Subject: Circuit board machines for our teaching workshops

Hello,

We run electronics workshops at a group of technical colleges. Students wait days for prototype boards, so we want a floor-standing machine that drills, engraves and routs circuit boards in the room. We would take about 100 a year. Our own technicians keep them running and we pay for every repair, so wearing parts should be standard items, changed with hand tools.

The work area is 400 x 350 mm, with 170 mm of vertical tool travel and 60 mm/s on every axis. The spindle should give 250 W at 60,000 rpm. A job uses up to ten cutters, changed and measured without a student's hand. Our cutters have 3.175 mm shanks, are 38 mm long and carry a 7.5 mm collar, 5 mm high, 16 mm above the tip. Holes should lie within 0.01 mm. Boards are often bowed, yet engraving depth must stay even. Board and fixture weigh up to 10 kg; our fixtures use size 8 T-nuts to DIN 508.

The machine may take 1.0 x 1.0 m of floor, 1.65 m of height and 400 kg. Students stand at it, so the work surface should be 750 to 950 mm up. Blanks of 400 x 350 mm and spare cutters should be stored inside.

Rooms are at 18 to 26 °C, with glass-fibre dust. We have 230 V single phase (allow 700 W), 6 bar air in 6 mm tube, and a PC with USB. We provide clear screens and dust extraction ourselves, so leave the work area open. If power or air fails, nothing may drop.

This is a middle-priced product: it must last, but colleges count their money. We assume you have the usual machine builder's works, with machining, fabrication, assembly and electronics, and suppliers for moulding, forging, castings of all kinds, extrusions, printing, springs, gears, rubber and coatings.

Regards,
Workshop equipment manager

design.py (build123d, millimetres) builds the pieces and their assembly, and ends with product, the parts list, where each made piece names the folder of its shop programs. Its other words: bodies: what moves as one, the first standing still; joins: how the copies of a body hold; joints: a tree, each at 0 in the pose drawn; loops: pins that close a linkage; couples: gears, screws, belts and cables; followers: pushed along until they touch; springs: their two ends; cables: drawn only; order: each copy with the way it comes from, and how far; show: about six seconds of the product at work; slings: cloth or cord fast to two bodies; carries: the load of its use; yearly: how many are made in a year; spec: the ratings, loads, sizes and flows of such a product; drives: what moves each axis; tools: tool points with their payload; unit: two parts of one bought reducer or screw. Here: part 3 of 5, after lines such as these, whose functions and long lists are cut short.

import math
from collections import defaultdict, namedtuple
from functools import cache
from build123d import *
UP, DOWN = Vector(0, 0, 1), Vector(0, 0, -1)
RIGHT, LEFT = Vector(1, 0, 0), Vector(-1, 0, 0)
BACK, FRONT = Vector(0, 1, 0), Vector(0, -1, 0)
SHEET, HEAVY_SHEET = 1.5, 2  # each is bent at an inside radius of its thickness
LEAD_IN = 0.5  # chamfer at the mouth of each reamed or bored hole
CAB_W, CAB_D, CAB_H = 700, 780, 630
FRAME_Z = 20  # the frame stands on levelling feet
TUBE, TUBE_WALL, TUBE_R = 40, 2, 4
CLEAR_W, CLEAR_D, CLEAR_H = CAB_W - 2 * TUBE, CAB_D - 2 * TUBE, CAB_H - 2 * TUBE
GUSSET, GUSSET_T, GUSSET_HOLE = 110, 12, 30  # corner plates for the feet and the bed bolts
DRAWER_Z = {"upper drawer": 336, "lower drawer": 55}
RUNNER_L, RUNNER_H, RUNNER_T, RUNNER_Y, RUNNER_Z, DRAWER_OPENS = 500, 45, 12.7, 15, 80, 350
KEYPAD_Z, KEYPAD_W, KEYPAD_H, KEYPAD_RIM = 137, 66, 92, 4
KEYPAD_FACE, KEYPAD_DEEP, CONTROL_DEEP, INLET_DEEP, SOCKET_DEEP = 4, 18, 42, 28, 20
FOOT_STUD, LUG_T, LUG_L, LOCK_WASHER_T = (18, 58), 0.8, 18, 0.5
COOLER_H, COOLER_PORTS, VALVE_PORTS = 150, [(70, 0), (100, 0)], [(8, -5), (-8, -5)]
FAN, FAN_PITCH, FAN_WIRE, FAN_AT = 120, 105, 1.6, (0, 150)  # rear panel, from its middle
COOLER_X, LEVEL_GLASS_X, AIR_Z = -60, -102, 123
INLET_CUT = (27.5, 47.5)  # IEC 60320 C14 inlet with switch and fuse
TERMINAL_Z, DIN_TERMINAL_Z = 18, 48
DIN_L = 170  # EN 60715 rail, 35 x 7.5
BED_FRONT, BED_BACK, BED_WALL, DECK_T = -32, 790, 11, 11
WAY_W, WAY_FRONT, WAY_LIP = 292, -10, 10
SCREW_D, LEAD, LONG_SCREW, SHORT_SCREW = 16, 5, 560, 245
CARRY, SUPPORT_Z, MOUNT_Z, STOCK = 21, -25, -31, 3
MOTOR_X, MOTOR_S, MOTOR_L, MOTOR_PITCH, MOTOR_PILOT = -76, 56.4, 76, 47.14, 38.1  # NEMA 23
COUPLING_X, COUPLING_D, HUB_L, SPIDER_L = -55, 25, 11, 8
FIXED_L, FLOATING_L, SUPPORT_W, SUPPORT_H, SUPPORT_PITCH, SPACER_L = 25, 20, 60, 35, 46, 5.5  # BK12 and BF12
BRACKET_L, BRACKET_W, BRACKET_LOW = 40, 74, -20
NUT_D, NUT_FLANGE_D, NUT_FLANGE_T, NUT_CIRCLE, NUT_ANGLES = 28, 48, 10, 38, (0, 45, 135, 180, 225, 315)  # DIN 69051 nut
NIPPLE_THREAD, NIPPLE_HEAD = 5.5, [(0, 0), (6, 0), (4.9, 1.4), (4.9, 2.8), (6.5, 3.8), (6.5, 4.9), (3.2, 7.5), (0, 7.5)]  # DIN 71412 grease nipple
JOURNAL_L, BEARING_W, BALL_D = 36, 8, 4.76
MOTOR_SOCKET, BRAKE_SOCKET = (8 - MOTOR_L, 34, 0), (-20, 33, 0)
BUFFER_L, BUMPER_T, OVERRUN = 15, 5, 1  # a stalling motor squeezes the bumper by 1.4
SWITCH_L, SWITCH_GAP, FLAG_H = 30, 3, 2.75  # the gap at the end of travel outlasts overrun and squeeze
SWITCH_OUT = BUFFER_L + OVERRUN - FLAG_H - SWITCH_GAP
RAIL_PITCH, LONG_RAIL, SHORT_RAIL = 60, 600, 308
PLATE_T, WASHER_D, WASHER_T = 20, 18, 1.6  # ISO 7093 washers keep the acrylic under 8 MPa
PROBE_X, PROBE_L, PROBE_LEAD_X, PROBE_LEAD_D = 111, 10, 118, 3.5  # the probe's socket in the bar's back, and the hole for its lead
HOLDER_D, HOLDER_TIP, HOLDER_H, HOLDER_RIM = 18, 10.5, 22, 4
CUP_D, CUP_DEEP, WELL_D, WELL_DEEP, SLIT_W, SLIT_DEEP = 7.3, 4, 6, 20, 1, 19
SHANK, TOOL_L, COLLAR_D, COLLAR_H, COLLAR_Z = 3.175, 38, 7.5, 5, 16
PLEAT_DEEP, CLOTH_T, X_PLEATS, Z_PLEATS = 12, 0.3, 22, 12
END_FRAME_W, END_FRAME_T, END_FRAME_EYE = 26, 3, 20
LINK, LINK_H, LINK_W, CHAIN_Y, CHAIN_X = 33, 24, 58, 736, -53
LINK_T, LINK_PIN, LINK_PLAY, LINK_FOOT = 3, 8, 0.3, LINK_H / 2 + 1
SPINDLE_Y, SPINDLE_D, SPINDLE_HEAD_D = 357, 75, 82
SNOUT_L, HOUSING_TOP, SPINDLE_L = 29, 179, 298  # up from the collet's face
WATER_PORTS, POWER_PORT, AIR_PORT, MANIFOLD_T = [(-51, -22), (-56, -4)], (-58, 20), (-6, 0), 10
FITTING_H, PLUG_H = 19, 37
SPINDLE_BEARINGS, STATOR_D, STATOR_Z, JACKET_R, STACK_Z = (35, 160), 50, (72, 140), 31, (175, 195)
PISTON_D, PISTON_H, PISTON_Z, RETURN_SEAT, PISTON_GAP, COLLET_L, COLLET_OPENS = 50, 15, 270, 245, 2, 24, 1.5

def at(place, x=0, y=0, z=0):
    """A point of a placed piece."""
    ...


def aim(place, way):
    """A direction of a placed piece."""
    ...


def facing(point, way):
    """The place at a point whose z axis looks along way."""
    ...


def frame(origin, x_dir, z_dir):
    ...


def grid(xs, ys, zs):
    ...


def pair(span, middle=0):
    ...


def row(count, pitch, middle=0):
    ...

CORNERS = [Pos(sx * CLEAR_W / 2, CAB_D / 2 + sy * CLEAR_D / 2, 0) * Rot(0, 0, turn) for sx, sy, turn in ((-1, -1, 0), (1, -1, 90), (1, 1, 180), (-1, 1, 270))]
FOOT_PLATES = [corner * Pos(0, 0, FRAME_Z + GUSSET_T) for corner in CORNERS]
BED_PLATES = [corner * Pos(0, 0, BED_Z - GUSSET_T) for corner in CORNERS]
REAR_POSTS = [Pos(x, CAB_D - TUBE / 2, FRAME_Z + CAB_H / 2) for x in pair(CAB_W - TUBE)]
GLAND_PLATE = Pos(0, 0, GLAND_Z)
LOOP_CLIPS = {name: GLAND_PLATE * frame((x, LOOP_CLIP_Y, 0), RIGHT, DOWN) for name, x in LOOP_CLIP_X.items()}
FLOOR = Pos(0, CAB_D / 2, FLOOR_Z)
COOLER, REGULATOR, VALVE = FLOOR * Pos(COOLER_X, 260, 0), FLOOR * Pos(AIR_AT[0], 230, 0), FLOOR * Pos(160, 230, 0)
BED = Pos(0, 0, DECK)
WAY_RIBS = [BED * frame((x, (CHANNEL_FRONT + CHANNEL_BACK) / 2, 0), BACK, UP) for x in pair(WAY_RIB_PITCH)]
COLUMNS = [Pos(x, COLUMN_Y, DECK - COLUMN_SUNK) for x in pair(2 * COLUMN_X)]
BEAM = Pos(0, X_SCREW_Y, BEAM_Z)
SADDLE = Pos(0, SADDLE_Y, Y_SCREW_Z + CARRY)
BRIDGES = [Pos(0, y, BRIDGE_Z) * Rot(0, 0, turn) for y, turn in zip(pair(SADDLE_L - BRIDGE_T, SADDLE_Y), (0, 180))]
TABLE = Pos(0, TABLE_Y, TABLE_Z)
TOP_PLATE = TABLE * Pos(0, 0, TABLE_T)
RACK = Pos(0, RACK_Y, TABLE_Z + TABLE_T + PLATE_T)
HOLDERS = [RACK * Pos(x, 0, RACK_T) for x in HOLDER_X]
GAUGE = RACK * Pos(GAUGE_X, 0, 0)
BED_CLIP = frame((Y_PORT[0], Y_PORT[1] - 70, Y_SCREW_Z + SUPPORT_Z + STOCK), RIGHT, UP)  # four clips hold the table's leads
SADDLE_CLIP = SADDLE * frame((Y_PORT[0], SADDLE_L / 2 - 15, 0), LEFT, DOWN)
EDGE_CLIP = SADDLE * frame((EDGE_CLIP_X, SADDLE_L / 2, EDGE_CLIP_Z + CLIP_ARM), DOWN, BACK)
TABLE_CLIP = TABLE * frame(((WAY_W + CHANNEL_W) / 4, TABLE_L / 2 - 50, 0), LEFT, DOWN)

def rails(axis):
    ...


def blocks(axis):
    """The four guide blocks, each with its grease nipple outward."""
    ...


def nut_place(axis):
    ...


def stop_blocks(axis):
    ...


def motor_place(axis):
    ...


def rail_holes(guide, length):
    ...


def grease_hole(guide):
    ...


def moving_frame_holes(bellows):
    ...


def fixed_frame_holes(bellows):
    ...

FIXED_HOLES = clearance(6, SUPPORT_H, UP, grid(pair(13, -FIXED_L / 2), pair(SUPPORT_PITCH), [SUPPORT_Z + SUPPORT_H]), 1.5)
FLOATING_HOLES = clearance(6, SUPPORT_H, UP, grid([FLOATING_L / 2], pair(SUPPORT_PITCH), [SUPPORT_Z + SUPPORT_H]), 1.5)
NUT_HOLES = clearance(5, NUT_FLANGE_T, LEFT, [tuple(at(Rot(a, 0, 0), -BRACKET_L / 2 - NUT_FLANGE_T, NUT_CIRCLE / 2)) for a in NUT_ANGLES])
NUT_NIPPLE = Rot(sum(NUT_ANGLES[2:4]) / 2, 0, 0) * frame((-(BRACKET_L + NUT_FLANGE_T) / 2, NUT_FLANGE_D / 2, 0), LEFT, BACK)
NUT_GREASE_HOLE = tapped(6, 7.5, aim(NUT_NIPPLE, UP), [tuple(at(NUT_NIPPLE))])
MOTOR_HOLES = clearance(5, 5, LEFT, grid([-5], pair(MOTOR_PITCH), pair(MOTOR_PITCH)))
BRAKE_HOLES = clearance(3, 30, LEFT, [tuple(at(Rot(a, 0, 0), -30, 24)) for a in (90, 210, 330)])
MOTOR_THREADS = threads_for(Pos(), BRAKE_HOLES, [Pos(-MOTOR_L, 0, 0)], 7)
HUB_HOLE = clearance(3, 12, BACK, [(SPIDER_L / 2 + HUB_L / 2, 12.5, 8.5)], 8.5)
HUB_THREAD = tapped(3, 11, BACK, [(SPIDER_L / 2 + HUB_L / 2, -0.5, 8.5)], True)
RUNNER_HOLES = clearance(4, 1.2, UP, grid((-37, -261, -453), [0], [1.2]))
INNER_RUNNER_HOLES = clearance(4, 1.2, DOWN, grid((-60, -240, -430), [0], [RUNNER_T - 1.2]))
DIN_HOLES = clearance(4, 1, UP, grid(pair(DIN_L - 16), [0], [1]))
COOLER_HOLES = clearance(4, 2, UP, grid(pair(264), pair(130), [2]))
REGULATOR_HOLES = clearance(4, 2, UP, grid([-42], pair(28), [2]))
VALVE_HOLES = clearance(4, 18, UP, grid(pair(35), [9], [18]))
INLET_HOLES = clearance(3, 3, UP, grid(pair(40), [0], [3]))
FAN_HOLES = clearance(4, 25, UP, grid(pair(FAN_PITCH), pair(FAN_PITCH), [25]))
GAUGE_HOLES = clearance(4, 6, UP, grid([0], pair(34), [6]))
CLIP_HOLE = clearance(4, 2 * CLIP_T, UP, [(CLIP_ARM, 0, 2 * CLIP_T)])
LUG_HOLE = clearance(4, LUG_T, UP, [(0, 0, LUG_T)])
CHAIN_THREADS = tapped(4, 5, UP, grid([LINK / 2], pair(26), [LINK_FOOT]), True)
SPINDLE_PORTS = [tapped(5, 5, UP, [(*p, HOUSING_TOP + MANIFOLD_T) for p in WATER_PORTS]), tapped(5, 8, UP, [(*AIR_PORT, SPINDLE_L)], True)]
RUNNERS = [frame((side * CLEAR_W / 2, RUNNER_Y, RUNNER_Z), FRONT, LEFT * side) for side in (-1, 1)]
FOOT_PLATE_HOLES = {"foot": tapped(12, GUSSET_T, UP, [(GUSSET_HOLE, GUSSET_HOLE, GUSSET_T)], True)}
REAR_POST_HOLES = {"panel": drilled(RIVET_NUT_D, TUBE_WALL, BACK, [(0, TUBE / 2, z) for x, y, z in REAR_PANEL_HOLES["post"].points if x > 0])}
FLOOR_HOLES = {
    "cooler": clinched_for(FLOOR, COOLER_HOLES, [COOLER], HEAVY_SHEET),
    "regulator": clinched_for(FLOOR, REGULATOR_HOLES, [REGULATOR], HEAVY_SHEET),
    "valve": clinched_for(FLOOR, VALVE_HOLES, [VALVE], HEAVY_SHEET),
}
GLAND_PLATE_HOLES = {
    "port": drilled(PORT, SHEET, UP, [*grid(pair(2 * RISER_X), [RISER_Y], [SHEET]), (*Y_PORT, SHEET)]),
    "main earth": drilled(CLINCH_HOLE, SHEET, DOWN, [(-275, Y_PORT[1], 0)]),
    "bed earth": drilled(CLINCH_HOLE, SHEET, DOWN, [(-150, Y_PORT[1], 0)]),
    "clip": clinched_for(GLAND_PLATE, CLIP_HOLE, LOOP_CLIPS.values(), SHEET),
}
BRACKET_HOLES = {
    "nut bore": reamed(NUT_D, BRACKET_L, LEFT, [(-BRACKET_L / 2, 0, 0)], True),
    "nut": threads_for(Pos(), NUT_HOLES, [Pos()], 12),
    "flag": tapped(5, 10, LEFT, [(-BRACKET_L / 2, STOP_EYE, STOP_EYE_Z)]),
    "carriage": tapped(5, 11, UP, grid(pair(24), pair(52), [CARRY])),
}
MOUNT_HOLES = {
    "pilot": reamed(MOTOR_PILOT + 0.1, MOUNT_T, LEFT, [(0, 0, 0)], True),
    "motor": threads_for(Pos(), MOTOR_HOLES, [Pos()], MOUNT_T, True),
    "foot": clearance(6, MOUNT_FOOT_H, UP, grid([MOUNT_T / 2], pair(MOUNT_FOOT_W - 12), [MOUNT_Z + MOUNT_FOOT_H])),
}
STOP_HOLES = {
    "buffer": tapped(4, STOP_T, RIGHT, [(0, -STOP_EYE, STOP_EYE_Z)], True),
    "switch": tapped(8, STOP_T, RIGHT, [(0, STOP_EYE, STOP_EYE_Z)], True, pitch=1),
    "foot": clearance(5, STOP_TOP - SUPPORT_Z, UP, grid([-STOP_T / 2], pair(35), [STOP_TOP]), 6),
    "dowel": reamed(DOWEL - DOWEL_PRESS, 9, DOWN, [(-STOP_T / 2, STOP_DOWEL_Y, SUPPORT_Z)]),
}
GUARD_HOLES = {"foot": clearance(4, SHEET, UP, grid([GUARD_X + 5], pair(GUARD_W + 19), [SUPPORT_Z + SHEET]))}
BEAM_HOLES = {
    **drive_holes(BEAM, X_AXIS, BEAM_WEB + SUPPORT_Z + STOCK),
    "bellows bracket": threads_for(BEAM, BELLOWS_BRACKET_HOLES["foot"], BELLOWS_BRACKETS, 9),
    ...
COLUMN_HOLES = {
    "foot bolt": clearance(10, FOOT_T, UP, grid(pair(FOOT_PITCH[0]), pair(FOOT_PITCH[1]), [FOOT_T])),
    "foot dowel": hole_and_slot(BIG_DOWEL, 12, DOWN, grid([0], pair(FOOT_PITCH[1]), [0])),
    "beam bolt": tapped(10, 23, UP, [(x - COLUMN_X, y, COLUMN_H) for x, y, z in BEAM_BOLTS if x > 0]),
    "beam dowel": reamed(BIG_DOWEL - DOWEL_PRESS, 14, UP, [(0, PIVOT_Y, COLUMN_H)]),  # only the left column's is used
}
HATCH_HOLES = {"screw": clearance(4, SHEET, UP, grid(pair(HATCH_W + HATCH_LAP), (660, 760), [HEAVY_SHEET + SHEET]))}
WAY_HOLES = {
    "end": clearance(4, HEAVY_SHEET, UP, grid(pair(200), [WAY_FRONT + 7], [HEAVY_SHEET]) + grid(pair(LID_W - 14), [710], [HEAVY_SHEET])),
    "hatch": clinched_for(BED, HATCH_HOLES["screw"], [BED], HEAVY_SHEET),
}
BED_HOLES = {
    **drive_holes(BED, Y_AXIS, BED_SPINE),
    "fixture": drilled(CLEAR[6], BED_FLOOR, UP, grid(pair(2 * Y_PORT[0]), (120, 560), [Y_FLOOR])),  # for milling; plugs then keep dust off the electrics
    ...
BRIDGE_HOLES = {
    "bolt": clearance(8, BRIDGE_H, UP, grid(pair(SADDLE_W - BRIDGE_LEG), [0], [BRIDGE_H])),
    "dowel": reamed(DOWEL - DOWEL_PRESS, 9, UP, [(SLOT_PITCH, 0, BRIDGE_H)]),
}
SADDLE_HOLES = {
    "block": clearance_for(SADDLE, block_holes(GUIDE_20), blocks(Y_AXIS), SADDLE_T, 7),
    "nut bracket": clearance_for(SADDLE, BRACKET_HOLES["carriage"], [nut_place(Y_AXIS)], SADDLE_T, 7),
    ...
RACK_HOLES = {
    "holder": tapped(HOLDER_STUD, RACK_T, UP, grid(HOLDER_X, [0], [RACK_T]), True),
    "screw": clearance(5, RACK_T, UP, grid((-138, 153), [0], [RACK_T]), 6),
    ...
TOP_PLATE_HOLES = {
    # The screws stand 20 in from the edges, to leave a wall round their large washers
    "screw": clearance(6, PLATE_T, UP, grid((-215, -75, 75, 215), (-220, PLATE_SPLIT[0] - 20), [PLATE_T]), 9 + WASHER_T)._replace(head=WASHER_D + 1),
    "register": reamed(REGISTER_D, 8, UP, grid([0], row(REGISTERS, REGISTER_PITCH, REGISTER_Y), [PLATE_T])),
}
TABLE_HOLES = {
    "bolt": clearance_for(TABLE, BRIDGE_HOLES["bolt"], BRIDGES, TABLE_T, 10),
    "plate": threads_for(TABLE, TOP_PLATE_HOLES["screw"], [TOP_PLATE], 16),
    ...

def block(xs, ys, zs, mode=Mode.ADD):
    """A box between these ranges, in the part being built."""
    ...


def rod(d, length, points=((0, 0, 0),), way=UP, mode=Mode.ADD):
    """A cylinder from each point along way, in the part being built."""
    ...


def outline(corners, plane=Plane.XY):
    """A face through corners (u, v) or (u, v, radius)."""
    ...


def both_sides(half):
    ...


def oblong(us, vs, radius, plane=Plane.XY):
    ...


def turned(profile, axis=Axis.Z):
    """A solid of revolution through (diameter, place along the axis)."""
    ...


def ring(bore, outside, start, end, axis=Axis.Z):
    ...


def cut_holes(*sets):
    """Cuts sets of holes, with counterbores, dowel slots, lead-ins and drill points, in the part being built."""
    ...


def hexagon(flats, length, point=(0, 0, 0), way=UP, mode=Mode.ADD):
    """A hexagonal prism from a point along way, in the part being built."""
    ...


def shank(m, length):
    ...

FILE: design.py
def make_grease_nipple(flats, high, head):
    """An M6 nipple whose cone stands at head."""
    with BuildPart() as nipple:
        add(turned([(0, -NIPPLE_THREAD), (4.8, -NIPPLE_THREAD), (6, 0.6 - NIPPLE_THREAD), (6, 0), (0, 0)]))
        with BuildSketch():
            RegularPolygon(flats / 2, 6, major_radius=False, rotation=30)
        extrude(amount=high)
        add(head * turned(NIPPLE_HEAD))
        rod(2.5, NIPPLE_THREAD + at(head).Z, [(0, 0, -NIPPLE_THREAD)], mode=Mode.SUBTRACT)
    return nipple.part


def make_short_nipple():
    with BuildPart() as nipple:
        add(turned([*shank(4, 4), (4, 2), (3, 2), (3, 3), (4, 3.6), (4, 4.2), (2.4, 5.3), (0, 5.3)]))
        hexagon(5.5, 2)
    return nipple.part


def make_ball_screw(length):
    tip = COUPLING_X + SPIDER_L / 2
    driven = [(0, tip), (9, tip), (10, tip + LEAD_IN), (10, -JOURNAL_L), (11, -JOURNAL_L), (12, LEAD_IN - JOURNAL_L), (12, 0), (SCREW_D, 0)]
    floating = [(10.012, 0), (10.012, 8), (9.6, 8), (9.6, 9.1), (10, 9.1), (10, 10.5), (9, 11), (0, 11)] if length == LONG_SCREW else [(0, 0)]
    return turned(driven + [(d, length + x) for d, x in [(SCREW_D, -1), (SCREW_D - 2, 0), *floating]], Axis.X)


def make_ball_nut():
    face, end = -BRACKET_L / 2, BRACKET_L / 2
    with BuildPart() as nut:
        add(turned([(SCREW_D + 0.1, face - NUT_FLANGE_T), (NUT_FLANGE_D, face - NUT_FLANGE_T), (NUT_FLANGE_D, face), (NUT_D - 0.04, face),
                    (NUT_D - 0.04, end - LEAD_IN), (NUT_D - 1, end), (SCREW_D + 0.1, end)], Axis.X))
        block(pair(100), pair(100), pair(40), Mode.INTERSECT)
        cut_holes(NUT_HOLES, NUT_GREASE_HOLE)
    return nut.part


def make_inner_ring(bore, outside, rows):
    """The inner ring of a bearing or of a matched pair, with its balls."""
    with BuildPart() as inner:
        add(ring(bore, bore + 5, 0, rows * BEARING_W))
        with Locations(*grid([0], [0], row(rows, BEARING_W, rows * BEARING_W / 2))), PolarLocations((bore + outside) / 4, 8, 22.5):
            Sphere(BALL_D / 2)
    return inner.part


def make_outer_ring(bore, outside, rows):
    with BuildPart() as outer:
        add(ring(outside - 5, outside, 0, rows * BEARING_W))
        with Locations(*grid([0], [0], row(rows, BEARING_W, rows * BEARING_W / 2))):
            Torus((bore + outside) / 4, BALL_D / 2 + 0.02, mode=Mode.SUBTRACT)
    return outer.part


def support_housing(xs, bore, holes):
    with BuildPart() as housing:
        block(xs, pair(SUPPORT_W), (SUPPORT_Z, SUPPORT_Z + SUPPORT_H))
        chamfer(housing.edges().filter_by(Axis.X), LEAD_IN)
        block(xs, pair(34), (0, 18))
        add(turned([(0, xs[0]), *bore, (0, xs[1])], Axis.X), mode=Mode.SUBTRACT)
        cut_holes(holes)
    return housing.part


def make_fixed_support():
    back = -SPACER_L - 2 * BEARING_W
    return support_housing((-FIXED_L, 0), [(19, -FIXED_L), (19, back), (28, back), (28, -SPACER_L), (19, -SPACER_L), (19, 0)], FIXED_HOLES)


def make_floating_support():
    return support_housing((0, FLOATING_L), [(26, 0), (26, FLOATING_L)], FLOATING_HOLES)


def make_lock_nut():
    with BuildPart() as nut:
        extrude(oblong(pair(19), pair(19), 4), 8)
        rod(12, 8, mode=Mode.SUBTRACT)
    return nut.part


def make_circlip():
    with BuildPart() as clip:
        add(ring(9.6, 13.2, 0, 1))
        block((5, 8.1), pair(7), (0, 1))
        block((0, 9), pair(1.4), (0, 1), Mode.SUBTRACT)
        rod(1.5, 1, grid([6.7], pair(4.2), [0]), mode=Mode.SUBTRACT)
    return clip.part


def jaws(turns, length):
    """The jaws of a coupling hub, from its face toward the other hub."""
    with BuildPart() as claws:
        for turn in turns:
            extrude(Rot(turn, 0, 0) * outline([(7, -2.5), (11.5, -4.5), (11.5, 4.5), (7, 2.5)], Plane.YZ.offset(SPIDER_L / 2)), -length)
    return claws.part


def make_coupling_hub(bore):
    with BuildPart() as hub:
        add(ring(bore, COUPLING_D, SPIDER_L / 2, SPIDER_L / 2 + HUB_L, Axis.X))
        block((0, 2 * HUB_L), pair(1), (0, COUPLING_D), Mode.SUBTRACT)
        add(jaws((0, 180), SPIDER_L - 1))
        cut_holes(HUB_HOLE, HUB_THREAD)
    return hub.part


def make_spider():
    with BuildPart() as spider:
        add(ring(9, COUPLING_D - 3, *pair(SPIDER_L), Axis.X))
        add(jaws((0, 90, 180, 270), SPIDER_L), mode=Mode.SUBTRACT)
    return spider.part


def make_motor_case():
    with BuildPart() as case:
        extrude(oblong(pair(MOTOR_S), pair(MOTOR_S), 4, Plane.YZ), -MOTOR_L)
        for turn in (0, 90, 180, 270):
            notch = (MOTOR_PITCH / 2 - 4.8, MOTOR_S)
            extrude(Rot(turn, 0, 0) * oblong(notch, notch, 4.8, Plane.YZ.offset(-MOTOR_HOLES.depth)), -MOTOR_L, mode=Mode.SUBTRACT)
        rod(MOTOR_PILOT, 1.6, way=RIGHT)
        block(pair(8, MOTOR_SOCKET[0]), (0, MOTOR_SOCKET[1]), pair(16))
        rod(8.06, MOTOR_L + 2, [(2, 0, 0)], LEFT, Mode.SUBTRACT)
        rod(36.4, MOTOR_L - 23.8, [(-11.9, 0, 0)], LEFT, Mode.SUBTRACT)
        cut_holes(MOTOR_HOLES, MOTOR_THREADS)
    return case.part


def make_motor_rotor():
    with BuildPart() as rotor:
        rod(8, MOTOR_L + 33, [(21, 0, 0)], LEFT)
        rod(36, MOTOR_L - 24, [(-12, 0, 0)], LEFT)
        for xs in ((6, 21), (-MOTOR_L - 12, -MOTOR_L - 1)):
            block(xs, pair(8), (3.5, 4), Mode.SUBTRACT)
    return rotor.part


def make_brake():
    with BuildPart() as brake:
        add(turned([(17, 0), (56, 0), (56, -30), (17, -30), (17, -7.1), (41, -7.1), (41, -2.9), (17, -2.9)], Axis.X))
        block(pair(8, BRAKE_SOCKET[0]), (20, BRAKE_SOCKET[1]), pair(10))
        cut_holes(BRAKE_HOLES)
    return brake.part


def make_brake_disc():
    with BuildPart() as disc:
        add(turned([(8, -1), (16, -1), (16, -3), (40, -3), (40, -7), (16, -7), (16, -11), (8, -11)], Axis.X))
        block((-11, -1), pair(6), (3.5, 5))
    return disc.part


def make_home_switch():
    return turned([(0, SWITCH_OUT - SWITCH_L), (8, SWITCH_OUT - SWITCH_L), (8, SWITCH_OUT - LEAD_IN), (7, SWITCH_OUT), (0, SWITCH_OUT)])


def make_buffer_stud():
    with BuildPart() as stud:
        add(turned([*shank(4, 13), (12, 0), (12, 5), (15, 5), (15, BUFFER_L - BUMPER_T), (0, BUFFER_L - BUMPER_T)]))
        hexagon(13, 5)
    return stud.part


def make_buffer():
    return turned([(0, BUFFER_L - BUMPER_T), (15, BUFFER_L - BUMPER_T), (14, BUFFER_L), (0, BUFFER_L)])


def make_bellows(bellows):
    step = (bellows.length - 2 * END_FRAME_T) / (2 * bellows.pleats)
    thick = CLOTH_T * math.hypot(step, PLEAT_DEEP) / step
    folds = [(END_FRAME_T + k * step, (PLEAT_DEEP - thick) * (1 - k % 2)) for k in range(2 * bellows.pleats + 1)]
    with BuildPart() as cloth:
        extrude(outline(folds + [(x, y + thick) for x, y in folds[::-1]]), bellows.width / 2, both=True)
    return cloth.part


def end_frame(bellows, xs, ys, holes):
    with BuildPart() as bar:
        block(xs, (0, PLEAT_DEEP), pair(bellows.width))
        for z in pair(bellows.eyes):
            extrude(oblong(ys, pair(14, z), 4, Plane.YZ.offset(xs[0])), END_FRAME_T)
        cut_holes(holes)
    return bar.part


def make_moving_frame(bellows):
    return end_frame(bellows, (0, END_FRAME_T), (PLEAT_DEEP - END_FRAME_W, PLEAT_DEEP), moving_frame_holes(bellows))


def make_fixed_frame(bellows):
    return end_frame(bellows, (-END_FRAME_T, 0), (0, END_FRAME_W), fixed_frame_holes(bellows))


def make_chain_link():
    outer, inner = LINK_W / 2, LINK_W / 2 - 2 * LINK_T - LINK_PLAY
    with BuildPart() as link:
        for side in (-1, 1):
            rod(LINK_H, LINK_T, [(0, side * outer, 0)], FRONT * side)
            block((0, LINK / 2), (side * outer, side * (outer - LINK_T)), pair(LINK_H))
            rod(LINK_PIN + LINK_PLAY, LINK_T, [(0, side * outer, 0)], FRONT * side, Mode.SUBTRACT)
            rod(LINK_H, LINK_T, [(LINK, side * inner, 0)], BACK * side)
            block((LINK / 2, LINK), (side * inner, side * (inner + LINK_T)), pair(LINK_H))
            rod(LINK_PIN, outer - inner, [(LINK, side * inner, 0)], BACK * side)
        block(pair(8, LINK / 2), pair(LINK_W), pair(LINK_H))
        block(pair(8, LINK / 2), pair(2 * inner), pair(LINK_H - 2 * LINK_T), Mode.SUBTRACT)
    return link.part


def make_chain_end():
    with BuildPart() as end:
        add(make_chain_link())
        block(pair(8, LINK / 2), pair(LINK_W), (LINK_FOOT - CHAIN_THREADS.depth, LINK_FOOT))
        cut_holes(CHAIN_THREADS)
    return end.part


# ================================================================ bought spindle and tools


def water_riser(port):
    return Vector(port).normalized() * JACKET_R


def make_spindle_housing():
    front, rear = SPINDLE_BEARINGS
    with BuildPart() as housing:
        add(turned([(12.4, SNOUT_L), (SPINDLE_D - 4, SNOUT_L), (SPINDLE_D, SNOUT_L + 2), (SPINDLE_D, HOUSING_TOP), (28, HOUSING_TOP), (28, rear - 4), (STATOR_D, rear - 4),
                    (STATOR_D, 62), (24, 62), (24, front + 2 * BEARING_W), (28, front + 2 * BEARING_W), (28, front), (22, front), (22, front - 1), (12.4, front - 1)]))
        add(ring(2 * JACKET_R - 5, 2 * JACKET_R + 5, *STATOR_Z), mode=Mode.SUBTRACT)
        rod(4, HOUSING_TOP, [water_riser(port) + UP * STATOR_Z[1] for port in WATER_PORTS], mode=Mode.SUBTRACT)
    return housing.part


def make_spindle_head():
    floor, roof = PISTON_Z - PISTON_GAP - COLLET_OPENS, PISTON_Z + PISTON_H
    with BuildPart() as head:
        add(turned([(0, HOUSING_TOP), (SPINDLE_HEAD_D, HOUSING_TOP), (SPINDLE_HEAD_D, SPINDLE_L - 2), (SPINDLE_HEAD_D - 4, SPINDLE_L), (0, SPINDLE_L)]))
        extrude(outline([(0, -32), (-58, -32, 8), (-68, 12, 8), (-68, 31, 8), (0, 31)], Plane.XY.offset(HOUSING_TOP)), MANIFOLD_T)
        add(turned([(0, HOUSING_TOP), (50, HOUSING_TOP), (50, RETURN_SEAT - 5), (12.2, RETURN_SEAT - 5), (12.2, RETURN_SEAT), (26, RETURN_SEAT), (26, floor),
                    (PISTON_D, floor), (PISTON_D, roof), (PISTON_D - 10, roof), (PISTON_D - 10, SPINDLE_L - 8), (0, SPINDLE_L - 8)]), mode=Mode.SUBTRACT)
        for port in WATER_PORTS:
            riser = water_riser(port)
            rod(4, 6, [riser + UP * HOUSING_TOP], mode=Mode.SUBTRACT)
            rod(3, (Vector(port) - riser).length, [riser + UP * (HOUSING_TOP + 4)], riser, Mode.SUBTRACT)
        cut_holes(*SPINDLE_PORTS)
    return head.part


def make_spindle_shaft():
    shoulder, rear = SPINDLE_BEARINGS[0] + 2 * BEARING_W, SPINDLE_BEARINGS[1]
    with BuildPart() as shaft:
        add(turned([(9, 0), (11, 0), (12, 1), (12, shoulder), (16, shoulder), (16, STATOR_Z[0]), (23, STATOR_Z[0]), (23, STATOR_Z[1]), (16, STATOR_Z[1]),
                    (16, rear), (12, rear), (12, STACK_Z[0]), (6.06, STACK_Z[0]), (6.06, 10)]))
        block((2.25, 4), pair(6), (STACK_Z[0] - 12, STACK_Z[0] - 4))  # key on the drawbar's flat
    return shaft.part


def make_drawbar():
    top = STACK_Z[1] + 5
    with BuildPart() as drawbar:
        add(turned([(4, COLLET_L), (6, COLLET_L), (6, STACK_Z[1]), (12, STACK_Z[1]), (12, top), (0, top), (0, COLLET_L + 10), (4, COLLET_L + 10)]))
        block((2.2, 4), pair(6), (STACK_Z[0] - 16, STACK_Z[0]), Mode.SUBTRACT)
    return drawbar.part


def make_collet():
    with BuildPart() as collet:
        add(turned([(SHANK, 0), (9, 0), (6, 10.2), (6, COLLET_L), (4, COLLET_L), (4, COLLET_L + 8), (0, COLLET_L + 8), (0, 18), (SHANK, 18)]))
        with Locations((0, 0, 8)), PolarLocations(3, 3):
            Box(5, 0.4, 16, mode=Mode.SUBTRACT)
    return collet.part


def make_piston():
    tip = STACK_Z[1] + 5 + PISTON_GAP
    return turned([(0, tip), (12, tip), (12, PISTON_Z), (PISTON_D - 0.1, PISTON_Z), (PISTON_D - 0.1, PISTON_Z + PISTON_H), (0, PISTON_Z + PISTON_H)])


def make_spindle_plug():
    return turned([(0, 0), (15, 0), (15, 5), (18, 5), (18, 14), (15, 14), (15, 28), (10, PLUG_H), (0, PLUG_H)])


def make_hose_fitting():
    with BuildPart() as fitting:
        hexagon(12, 4)
        add(turned([(0, -4), (5, -4), (5, 0), (11.8, 0), (11.8, 16.5), (9, 16.5), (9, 17.5), (11, 17.5), (11, FITTING_H), (0, FITTING_H)]))
        add(turned([(0, -4), (2.5, -4), (2.5, 2), (6, 2), (6, FITTING_H), (0, FITTING_H)]), mode=Mode.SUBTRACT)
    return fitting.part


def make_cutter():
    return turned([(0, 0), (1, 0.3), (1, 9), (SHANK, 12), (SHANK, TOOL_L - 0.4), (SHANK - 0.8, TOOL_L), (0, TOOL_L)])


def make_gauge_body():
    with BuildPart() as gauge:
        extrude(oblong(pair(26), pair(46), 6), GAUGE_HOLES.depth)
        add(turned([(0, 0), (24, 0), (24, 20), (16, 25), (8.1, 25), (8.1, 12), (0, 12)]))
        cut_holes(GAUGE_HOLES)
    return gauge.part


def make_gauge_pad():
    return turned([(0, 15), (8, 15), (8, 29), (22, 29), (22, 33), (0, 33)])


def make_probe_socket():
    return turned([*shank(6, PROBE_L), (8, 0), (8, 4), (2.5, 4), (2.5, -8), (0, -8)])


# ================================================================ bought cabinet fittings and electrics


def make_foot():
    with BuildPart() as foot:
        add(turned([(0, 0), (50, 0), (50, 4), (22, 12), (12, 12), (12, FOOT_STUD[1] - 1), (10, FOOT_STUD[1]), (0, FOOT_STUD[1])]))
        hexagon(14, FOOT_STUD[0] - 12, (0, 0, 12))
    return foot.part


def runner_rail(side, holes):
    """A rail whose section is measured in from the runner's edge and out from the cabinet."""
    with BuildPart() as rail:
        extrude(outline(both_sides([(RUNNER_H / 2 - u, v) for u, v in side]), Plane.YZ), -RUNNER_L)
        cut_holes(holes)
    return rail.part


def make_outer_runner():
    return runner_rail([(0, 0), (0, 10.9), (3.3, 10.9), (1.2, 6.9), (3.3, 2.9), (3.3, 1.2)], RUNNER_HOLES)


def make_inner_runner():
    return runner_rail([(4.2, RUNNER_T), (4.2, 10.9), (3.5, 10.9), (1.4, 6.9), (3.5, 2.9), (5.4, 2.9), (5.4, RUNNER_T - 1.2)], INNER_RUNNER_HOLES)


def make_control_body(bezel, well):
    with BuildPart() as body:
        add(turned([(0, -16), (22, -16), (22, 0), (bezel, 0), (bezel, 6), (bezel - 3, 9), (well, 9), (well, 2), (8.2, 2), (8.2, -4), (13, -4), (13, -10), (0, -10)]))
        block(pair(15), pair(15), (-CONTROL_DEEP, -16))  # contact block
    return body.part


CONTROL_STEM = [(0, -7), (12.6, -7), (12.6, -4), (8, -4)]


def make_stop_knob():
    with BuildPart() as knob:
        add(turned([*CONTROL_STEM, (8, 2.1), (22, 2.1), (22, 10), (30, 10), (30, 15), (24, 19), (0, 19)]))
        extrude(outline([(-6, 14, 4), (6, 14, 4), (3, -21, 2), (-3, -21, 2)], Plane.XY.offset(10)), 19)
    return knob.part


def make_start_button():
    return turned([*CONTROL_STEM, (8, 5), (27, 5), (27, 11), (23, 13), (0, 13.5)])


def make_keypad():
    width, height = KEYPAD_W - 2 * KEYPAD_RIM - 0.4, KEYPAD_H - 2 * KEYPAD_RIM - 0.4
    with BuildPart() as keypad:
        extrude(oblong(pair(KEYPAD_W), pair(KEYPAD_H), 3), KEYPAD_FACE + 1.5)
        chamfer(keypad.faces().sort_by(Axis.Z)[-1].edges(), 1)
        extrude(oblong(pair(width - 4), pair(height - 4), 2, Plane.XY.offset(KEYPAD_FACE)), 2, mode=Mode.SUBTRACT)
        block(pair(width), pair(height), (-KEYPAD_DEEP, 0))
        for side in (-1, 1):  # spring catches
            extrude(outline([(side * width / 2, -HEAVY_SHEET), (side * (width / 2 + 0.7), -HEAVY_SHEET), (side * width / 2, -7)], Plane.XZ), 8, both=True)
            block((side * (width / 2 - 3), side * (width / 2 - 1.2)), pair(height - 20), (-KEYPAD_DEEP, 0), Mode.SUBTRACT)
    return keypad.part


def make_keypad_keys():
    with BuildPart() as keys:
        extrude(oblong(pair(42), pair(24, -3), 2), 0.5)
        for x, y, z in grid(row(3, 13.5), pair(11.5, -3), [0]):
            extrude(oblong(pair(11, x), pair(9, y), 2), 2)
    return keys.part


def make_keypad_display():
    with BuildPart() as display:
        extrude(oblong(pair(42), pair(16, 23), 1), 0.8)
    return display.part


def make_keypad_knob():
    return turned([(0, 0), (16, 0), (14, 9), (12, 10), (0, 10)])


def make_mains_inlet():
    with BuildPart() as inlet:
        extrude(oblong(pair(48), pair(58), 6), INLET_HOLES.depth)
        extrude(oblong(pair(INLET_CUT[0] - 0.5), pair(INLET_CUT[1] - 0.5), 1.5), -INLET_DEEP)
        extrude(outline([(-12, -22), (12, -22), (12, -11), (7, -6), (-7, -6), (-12, -11)], Plane.XY.offset(3)), -18, mode=Mode.SUBTRACT)
        for x, y in ((-7, -16), (0, -12), (7, -16)):
            block(pair(2, x), pair(4, y), (-15, 0))
        block(pair(24), (-4, 4), (3, 4))
        block(pair(20), (8, 21), (3, 7))
        cut_holes(INLET_HOLES)
    return inlet.part


def make_usb_socket():
    with BuildPart() as socket:
        add(turned([(0, -SOCKET_DEEP), (22, -SOCKET_DEEP), (22, 0), (28, 0), (27, 3), (0, 3)]))
        block(pair(8.5), pair(7.8), (-6, 3), Mode.SUBTRACT)
    return socket.part


def make_air_inlet():
    return turned([(6, -SOCKET_DEEP), (22, -SOCKET_DEEP), (22, 0), (28, 0), (28, 5), (14, 5), (14, 14), (6, 14)])


def make_fan_frame():
    deep = FAN_HOLES.depth
    with BuildPart() as fan:
        extrude(oblong(pair(FAN), pair(FAN), 6), deep)
        rod(FAN - 4, deep, mode=Mode.SUBTRACT)
        block(pair(FAN - 2), pair(5), (0, 3))
        block(pair(5), pair(FAN - 2), (0, 3))
        rod(42, 3)
        rod(30, 18)
        cut_holes(FAN_HOLES)
    return fan.part


def make_fan_rotor():
    with BuildPart() as rotor:
        add(turned([(30.1, 4), (42, 4), (42, 23), (0, 23), (0, 18), (30.1, 18)]))
        with Locations((0, 0, 13.5)), PolarLocations(36, 7):
            Box(37, 20, 1.2, rotation=(45, 0, 0))
    return rotor.part


def make_fan_guard():
    with BuildPart() as guard:
        with BuildSketch():
            for radius in range(FAN // 2 - 4, 0, -7):
                Circle(radius)
                Circle(radius - FAN_WIRE, mode=Mode.SUBTRACT)
            for turn in (45, 135):
                Rectangle(FAN_PITCH * math.sqrt(2), 2 * FAN_WIRE, rotation=turn)
            with GridLocations(FAN_PITCH, FAN_PITCH, 2, 2):
                Circle(FAN_HOLES.d / 2 + FAN_WIRE)
                Circle(FAN_HOLES.d / 2, mode=Mode.SUBTRACT)
        extrude(amount=FAN_WIRE)
    return guard.part


def make_power_supply(length, width, threads):
    with BuildPart() as supply:
        block(pair(length), pair(width), (0, 30))
        block((length / 2 - 16, length), pair(width), (TERMINAL_Z, 30), Mode.SUBTRACT)
        cut_holes(threads)
    return supply.part


def make_flanged_unit(length, width, height, holes):
    """A drive or filter on its own foot, with a row of terminals along its front."""
    with BuildPart() as unit:
        block(pair(length), pair(width), (0, holes.depth))
        block(pair(length - 22), pair(width), (0, height))
        block(pair(length), (-width, 14 - width / 2), (TERMINAL_Z, height), Mode.SUBTRACT)
        cut_holes(holes)
    return unit.part


def make_din_rail():
    side = [(13.5, 0), (13.5, 6.5), (17.5, 6.5), (17.5, 7.5), (12.5, 7.5), (12.5, 1)]
    with BuildPart() as rail:
        extrude(outline(both_sides(side), Plane.YZ), DIN_L / 2, both=True)
        cut_holes(DIN_HOLES)
    return rail.part


def make_din_device(width, height):
    side = [(17.6, 7.5), (17.6, 6.5), (17, 6.5), (17.6, 4), (19, 4), (19, 20), (20.5, 20), (20.5, 7.5), (41, 7.5), (41, DIN_TERMINAL_Z), (22.5, DIN_TERMINAL_Z), (22.5, height)]
    with BuildPart() as device:
        extrude(outline(both_sides(side), Plane.YZ), width / 2, both=True)
    return device.part


def make_earth_lug():
    with BuildPart() as lug:
        add(ring(4.3, 9, 0, LUG_T))
        block((3, 10), pair(4), (0, LUG_T))
        block((9, LUG_L), pair(5), (0, 5))
    return lug.part


def make_cooler():
    with BuildPart() as cooler:
        extrude(oblong(pair(280), pair(146), 5), COOLER_HOLES.depth)
        extrude(oblong(pair(240), pair(110), 6), COOLER_H)
        for x in row(12, 14):
            block(pair(8, x), (35, 55), (30, COOLER_H - 30), Mode.SUBTRACT)
        rod(40, 12, [(-80, 0, COOLER_H)])
        rod(10, COOLER_H - 60, [(LEVEL_GLASS_X, 54, 30)])
        rod(12, FITTING_H, [(*port, COOLER_H) for port in COOLER_PORTS])
        cut_holes(COOLER_HOLES)
    return cooler.part


def make_air_regulator():
    with BuildPart() as regulator:
        block((-52, -20), pair(44), (0, REGULATOR_HOLES.depth))
        block((-22, -20), pair(44), (0, AIR_Z + 20))
        block(pair(40), pair(40), pair(40, AIR_Z))
        add(turned([(0, 30), (20, 30), (34, 45), (34, AIR_Z), (30, AIR_Z), (30, AIR_Z + 60), (0, AIR_Z + 60)]))
        block((20, 44), pair(30), pair(30, AIR_Z))
        cut_holes(REGULATOR_HOLES)
    return regulator.part


def make_air_valve():
    with BuildPart() as valve:
        block(pair(56), pair(28), (0, VALVE_HOLES.depth))
        block((-58, -28), pair(24), (0, 30))
        rod(11, FITTING_H, [(*port, VALVE_HOLES.depth) for port in VALVE_PORTS])
        cut_holes(VALVE_HOLES)
    return valve.part


# ================================================================ copies, in their order of assembly

PLACES, BODIES, FASTENERS, JOINS = defaultdict(list), defaultdict(list), {}, []


def copies(name, body, *places):
    """Places copies of a piece in a body, and gives their names."""
    names = [f"{name}-{len(PLACES[name]) + k + 1}" for k in range(len(places))]
    PLACES[name] += places
    BODIES[body] += names
    return names


def joined(names, others, how):
    """Joins each of the copies to its partner among the others, or all to one."""
    JOINS.extend([name, others[k * len(others) // len(names)], how] for k, name in enumerate(names))
    return names


def put(names, *moves):
    """A step of the order; the moves lead from the place outward."""
    if len(moves) > 1:
        return {"put": names, "path": [list(move) for move in moves]}
    return {"put": names, **({"from": list(moves[0].normalized()), "travel": round(moves[0].length)} if moves else {})}


def built_aside(name, steps, *moves):
    return [{"group": name, "steps": steps}, put([f"@{name}"], *moves)]


def mouths(holes, places, out=0):
    return [place * facing(Vector(p) + holes.way * out, holes.way) for place in places for p in holes.points]


def screws(kind, standard, length, body, holes, places, then):
    name = f"{kind} screw M{holes.size}x{length}"
    FASTENERS[name] = {"bought": f"{standard} M{holes.size}x{length}", "finish": "blackened steel" if kind == "Cap" else "zinc steel"}
    return put(copies(name, body, *mouths(holes, places, -holes.sink)), aim(places[0], holes.way) * (length + holes.sink + 2), *then)


def cap_screws(length, body, holes, *places, then=()):
    return screws("Cap", "ISO4762", length, body, holes, places, then)


def button_screws(length, body, holes, *places, then=()):
    return screws("Button", "ISO7380", length, body, holes, places, then)


def dowels(length, sunk, body, holes, hosts, *places):
    size = f"{round(holes.d)}x{length}"
    FASTENERS[f"Dowel {size}"] = {"bought": f"ISO2338 {size}"}
    return put(joined(copies(f"Dowel {size}", body, *mouths(holes, places, -sunk)), hosts, "press"), aim(places[0], holes.way) * (sunk + 2))


def grommets(body, host, holes, place, u, v):
    """Grommets, turned so that their eyes lie as the cables do along u and v."""
    places = [frame(at(mouth), u, u.cross(v)) for mouth in mouths(holes, [place], -SHEET / 2)]
    return put(joined(copies("Grommet", body, *places), host, "press"), aim(place, holes.way) * 10)


def far_mouths(holes, place):
    return [mouth * Rot(180, 0, 0) for mouth in mouths(holes, [place], -holes.depth)]


def clinch_nuts(body, host, holes, place):
    return put(joined(copies("Clinch nut", body, *far_mouths(holes, place)), host, "press"), aim(place, holes.way) * -10)


def lug_place(host, hole, toward):
    return frame(at(mouths(hole, [host], LOCK_WASHER_T)[0]), toward, aim(host, hole.way))


def earth_steps(name, body="frame", then=()):
    """An earth wire's lug on a bare spot, with a toothed washer and a screw of its own."""
    lug = EARTH_LUGS[name]
    way = [aim(lug, UP) * 10, *then]
    return [put(copies("Toothed washer", body, lug * Pos(0, 0, -LOCK_WASHER_T)), *way), put(copies("Earth lug", body, lug), *way), button_screws(6, body, LUG_HOLE, lug, then=then)]


def clip_steps(body, *places, name="Cable clip", then=()):
    return [put(copies(name, body, *places), aim(places[0], UP) * 15, *then), button_screws(8, body, CLIP_HOLE, *places, then=then)]


def cabinet_steps():
    low, high = pair(CAB_H - TUBE, FRAME_Z + CAB_H / 2)
    xs, ys = pair(CAB_W - TUBE), pair(CAB_D - TUBE, CAB_D / 2)
    front = copies("Front post", "frame", *[Pos(x, ys[0], FRAME_Z + CAB_H / 2) for x in xs])
    rear = copies("Rear post", "frame", *REAR_POSTS)
    cross, sides = {}, {}
    for z in (low, high):
        cross[z] = copies("Cross tube", "frame", frame((0, ys[0], z), DOWN, RIGHT), frame((0, ys[1], z), UP, RIGHT))
        sides[z] = copies("Side tube", "frame", frame((xs[0], CAB_D / 2, z), UP, BACK), frame((xs[1], CAB_D / 2, z), DOWN, BACK))
        for k in (0, 1):
            joined(cross[z], [front[k], rear[k]], "weld")
            joined(sides[z], (front, rear)[k], "weld")
    bearers = copies("Runner bearer", "frame", *[frame((side * CLEAR_W / 2, CAB_D / 2, z + RUNNER_Z), FRONT, LEFT * side) for side in (-1, 1) for z in DRAWER_Z.values()])
    panels = copies("Side panel", "frame", *[frame((side * CAB_W / 2, CAB_D / 2, FRAME_Z + CAB_H / 2), BACK, LEFT * side) for side in (-1, 1)])
    for posts in (front, rear):
        joined(bearers, posts, "weld")
        joined(panels, posts, "weld")
    plates = {low: copies("Foot plate", "frame", *FOOT_PLATES), high: copies("Bed plate", "frame", *BED_PLATES)}
    for z in (low, high):
        joined(plates[z], cross[z], "weld")
        joined(plates[z], sides[z] + sides[z][::-1], "weld")
    floor, glands = copies("Cabinet floor", "frame", FLOOR), copies("Gland plate", "frame", GLAND_PLATE)
    joined(floor * 2, sides[low], "weld")
    joined(glands * 2, sides[high], "weld")
    steps = [
        put(front[:1]), put(cross[low][:1], FRONT * 60), put(front[1:], RIGHT * 60), put(sides[low], BACK * 60),
        put(rear, BACK * 60), put(cross[low][1:], BACK * 60), put(plates[low], DOWN * 30),
        *built_aside("floor", [put(floor), *[clinch_nuts("frame", floor, holes, FLOOR) for holes in FLOOR_HOLES.values()]], UP * CAB_H),
        put(cross[high], UP * 60), put(sides[high], UP * 60),
        *built_aside("gland plate", [put(glands), *[clinch_nuts("frame", glands, GLAND_PLATE_HOLES[name], GLAND_PLATE) for name in ("main earth", "bed earth", "clip")]], UP * 60),
        put(plates[high], UP * 30),
        put(bearers[:2], LEFT * 60), put(bearers[2:], RIGHT * 60), put(panels[:1], LEFT * 40), put(panels[1:], RIGHT * 40),
        put(joined(copies("Rivet nut", "frame", *mouths(REAR_POST_HOLES["panel"], REAR_POSTS)), rear, "crimp"), BACK * 15),
        grommets("frame", glands, GLAND_PLATE_HOLES["port"], GLAND_PLATE, RIGHT, BACK),
        put(copies("Levelling foot", "frame", *[corner * Pos(GUSSET_HOLE, GUSSET_HOLE, 0) for corner in CORNERS]), DOWN * 50),
        put(copies("Foot nut", "frame", *mouths(FOOT_PLATE_HOLES["foot"], FOOT_PLATES)), UP * 30),
    ]
    for runner in RUNNERS:
        places = [Pos(0, 0, z) * runner for z in DRAWER_Z.values()]
        steps += [put(copies("Outer runner", "frame", *places), aim(runner, UP) * 30), button_screws(6, "frame", RUNNER_HOLES, *places)]
    mains_clip, *signal_clips = LOOP_CLIPS.values()
    return steps + [
        put(copies("Cooler", "frame", COOLER), UP * 30), button_screws(8, "frame", COOLER_HOLES, COOLER),
        put(copies("Air regulator", "frame", REGULATOR), UP * 30), button_screws(8, "frame", REGULATOR_HOLES, REGULATOR),
        put(copies("Air valve", "frame", VALVE), UP * 30), cap_screws(25, "frame", VALVE_HOLES, VALVE),
        *earth_steps("cabinet", then=FROM_BEHIND), *earth_steps("gland plate", then=FROM_BEHIND),
        *clip_steps("frame", mains_clip, name="Mains clip", then=FROM_BEHIND), *clip_steps("frame", *signal_clips, then=FROM_BEHIND),
    ]


def guide_steps(axis, size, length, way_in):
    """Rails are screwed down first; the blocks then run on from one end."""
    holes = rail_holes(axis.guide, length)
    out, along = aim(axis.place, UP), aim(axis.place, way_in)
    run = length / 2 + way_in.X * (axis.rail_x - axis.carriage_x) + axis.guide.block_l / 2 + 2
    near, far = blocks(axis)[:2], blocks(axis)[2:]
    first, second = (near, far) if way_in == RIGHT else (far, near)
    return [
        put(copies(f"Rail {size}", axis.on, *rails(axis)), out * 100), cap_screws(20, axis.on, holes, *rails(axis)),
        put(copies(f"Guide block {size}", axis.moves, *first), along * (run + axis.base / 2), out * 100),
        put(copies(f"Guide block {size}", axis.moves, *second), along * (run - axis.base / 2), out * 100),
        *[put(copies(f"Grease nipple M{axis.guide.nipple}", axis.moves, *mouths(grease_hole(axis.guide), end)), aim(end[0], RIGHT) * 10, out * 100) for end in (near, far)],
    ]


def buffer_step(body, holes, place):
    return put(copies("Buffer stud", body, *mouths(holes, [place])) + copies("Buffer", body, *mouths(holes, [place])), aim(place, holes.way) * 20)


def switch_steps(body, holes, place):
    return [put(copies(name, body, *mouths(holes, [place])), aim(place, holes.way) * 25) for name in ("Home switch", "Switch nut")]


def screw_steps(axis, size):
    """A ball screw with its nut, bracket, supports and half of the coupling."""
    place, nut, rotor, along = axis.place, nut_place(axis), f"{axis.name} screw", aim(axis.place, RIGHT)
    on_axis = lambda *xs: [place * facing((x, 0, 0), RIGHT) for x in xs]
    bearings = on_axis(-SPACER_L - 2 * BEARING_W)
    stack = -2 * (SPACER_L + BEARING_W)
    screw = copies(f"{size} ball screw", rotor, place)
    coupling = place * Pos(COUPLING_X, 0, 0)
    steps = [
        put(screw + copies(f"{size} ball nut", axis.moves, nut)), put(copies("Angled nipple", axis.moves, nut * NUT_NIPPLE), aim(nut * NUT_NIPPLE, UP) * 10),
        put(copies("Nut bracket", axis.moves, nut), along * LONG_SCREW), button_screws(20, axis.moves, NUT_HOLES, nut),
        put(copies("Fixed support", axis.on, place) + copies("Thrust outer ring", axis.on, *bearings) + copies("Thrust inner ring", rotor, *bearings)
            + copies("Bearing spacer", rotor, *on_axis(-SPACER_L, stack)), along * -60),
        put(copies("Lock nut", rotor, *on_axis(stack - 8)), along * -30),
        put(joined(copies("Screw hub", rotor, coupling), screw, "clamp"), along * -20), cap_screws(12, rotor, HUB_HOLE, coupling),
        put(copies("Coupling spider", rotor, coupling), along * -20),
    ]
    if size == "Long":
        steps += [
            put(copies("Floating support", axis.on, place * Pos(LONG_SCREW, 0, 0)) + copies("Floating outer ring", axis.on, *on_axis(LONG_SCREW))
                + joined(copies("Floating inner ring", rotor, *on_axis(LONG_SCREW)), screw, "press"), along * 30),
            put(copies("Circlip", rotor, *on_axis(LONG_SCREW + BEARING_W)), along * 30), button_screws(6, axis.moves, BRACKET_HOLES["flag"], nut),
        ]
    return steps

def motor_steps(axis):
    """A motor with the other half of the coupling."""
    rotor, hub = f"{axis.name} screw", axis.place * Pos(COUPLING_X, 0, 0) * Rot(-90, 0, 0) * Rot(0, 0, 180)
    shaft = copies("Motor rotor", rotor, motor_place(axis))
    return [
        put(copies("Stepper motor", axis.on, motor_place(axis)) + shaft),
        put(joined(copies("Motor hub", rotor, hub), shaft, "clamp"), aim(axis.place, RIGHT) * 25), cap_screws(12, rotor, HUB_HOLE, hub),
    ]


def stop_block_steps(name, place):
    block = copies("Stop block", "frame", place)
    return built_aside(name, [put(block), dowels(16, 8, "frame", STOP_HOLES["dowel"], block, place)], aim(place, UP) * 100)


def long_drive_steps(axis):
    along, out, motor, stops = aim(axis.place, RIGHT), aim(axis.place, UP), motor_place(axis), stop_blocks(axis)
    return [
        *guide_steps(axis, 20, LONG_RAIL, LEFT),
        *stop_block_steps(f"{axis.name} home stop", stops[0]), *stop_block_steps(f"{axis.name} far stop", stops[1]),
        cap_screws(40, "frame", STOP_HOLES["foot"], *stops),
        *[buffer_step("frame", STOP_HOLES["buffer"], stop) for stop in stops], *switch_steps("frame", STOP_HOLES["switch"], stops[0]),
        *built_aside(f"{axis.name} drive", [
            *screw_steps(axis, "Long"),
            *built_aside(f"{axis.name} motor", [
                *motor_steps(axis), put(copies("Motor mount", "frame", motor), along * 40), cap_screws(16, "frame", MOTOR_HOLES, motor),
            ], along * -30),
        ], out * 120),
        cap_screws(45, "frame", FIXED_HOLES, axis.place), cap_screws(45, "frame", FLOATING_HOLES, axis.place * Pos(LONG_SCREW, 0, 0)),
        cap_screws(25, "frame", MOUNT_HOLES["foot"], motor),
        put(copies("Coupling guard", "frame", axis.place), out * 100), button_screws(8, "frame", GUARD_HOLES["foot"], axis.place),
    ]


def tool_copies(body, *places):
    cutters = copies("Cutter", body, *places)
    return cutters, joined(copies("Cutter collar", body, *places), cutters, "press")


def table_steps():
    bridges, table, holders = copies("Table bridge", "table", *BRIDGES), copies("Table", "table", TABLE), copies("Tool holder", "table", *HOLDERS)
    seats = TOP_PLATE_HOLES["screw"]
    cutters, collars = tool_copies("table", *[holder * Pos(0, 0, HOLDER_H - CUP_DEEP - COLLAR_Z) for holder in HOLDERS[1:]])
    return [
        *clip_steps("frame", BED_CLIP),
        *built_aside("saddle", [put(copies("Saddle", "table", SADDLE)), *clip_steps("table", SADDLE_CLIP), *clip_steps("table", EDGE_CLIP)], UP * 60),
        cap_screws(16, "table", SADDLE_HOLES["block"], SADDLE), cap_screws(20, "table", SADDLE_HOLES["nut bracket"], SADDLE),
        put(bridges, UP * 40), dowels(16, 8, "table", BRIDGE_HOLES["dowel"], bridges, *BRIDGES),
        *built_aside("slotted table", [put(table), *clip_steps("table", TABLE_CLIP)], UP * 30),
        cap_screws(80, "table", TABLE_HOLES["bolt"], TABLE), dowels(40, 8, "table", TABLE_HOLES["rack dowel"], table, TABLE),
        put(copies("Top plate", "table", TOP_PLATE), UP * 50), put(copies("Washer", "table", *mouths(seats, [TOP_PLATE], -seats.sink)), UP * 15),
        cap_screws(25, "table", seats, TOP_PLATE * Pos(0, 0, WASHER_T)),
        put(copies("Rack strip", "table", TOP_PLATE), UP * 50),
        *built_aside("wired bar", [
            put(copies("Tool bar", "table", RACK)), put(copies("Probe socket", "table", *mouths(RACK_HOLES["probe socket"], [RACK])), BACK * 20),
        ], UP * 30),
        cap_screws(35, "table", RACK_HOLES["screw"], RACK), put(holders, UP * 20),
        put(copies("Tool gauge", "table", GAUGE) + copies("Gauge pad", "table", GAUGE), UP * 30), cap_screws(35, "table", GAUGE_HOLES, GAUGE),
        put(cutters + joined(collars, holders[1:], "press"), UP * 30),
    ]


def way_cover_steps():
    """Lifted by its lips' depth, the cover slides in from behind through the table's bridges; so it also comes out, to clean and grease the slide."""
    cover = copies("Way cover", "frame", BED)
    return [
        *built_aside("way cover", [
            put(cover), put(joined(copies("Way rib", "frame", *WAY_RIBS), cover, "weld"), DOWN * 20), clinch_nuts("frame", cover, WAY_HOLES["hatch"], BED),
        ], UP * (WAY_LIP - 1), BACK * (BED_BACK - BED_FRONT)),
        button_screws(8, "frame", WAY_HOLES["end"], BED), put(copies("Motor hatch", "frame", BED), UP * 30), button_screws(6, "frame", HATCH_HOLES["screw"], BED),
    ]


def bridge_steps():
    columns = copies("Column", "frame", *COLUMNS)
    return [
        dowels(24, 13.5, "frame", BED_HOLES["column dowel"], ["Bed-1"], BED),
        put(columns, UP * 30), cap_screws(50, "frame", COLUMN_HOLES["foot bolt"], *COLUMNS),
        dowels(24, 13.5, "frame", COLUMN_HOLES["beam dowel"], columns[:1], COLUMNS[0]),
        put(copies("Beam", "frame", BEAM), UP * 30), cap_screws(35, "frame", BEAM_HOLES["column bolt"], BEAM),
    ]
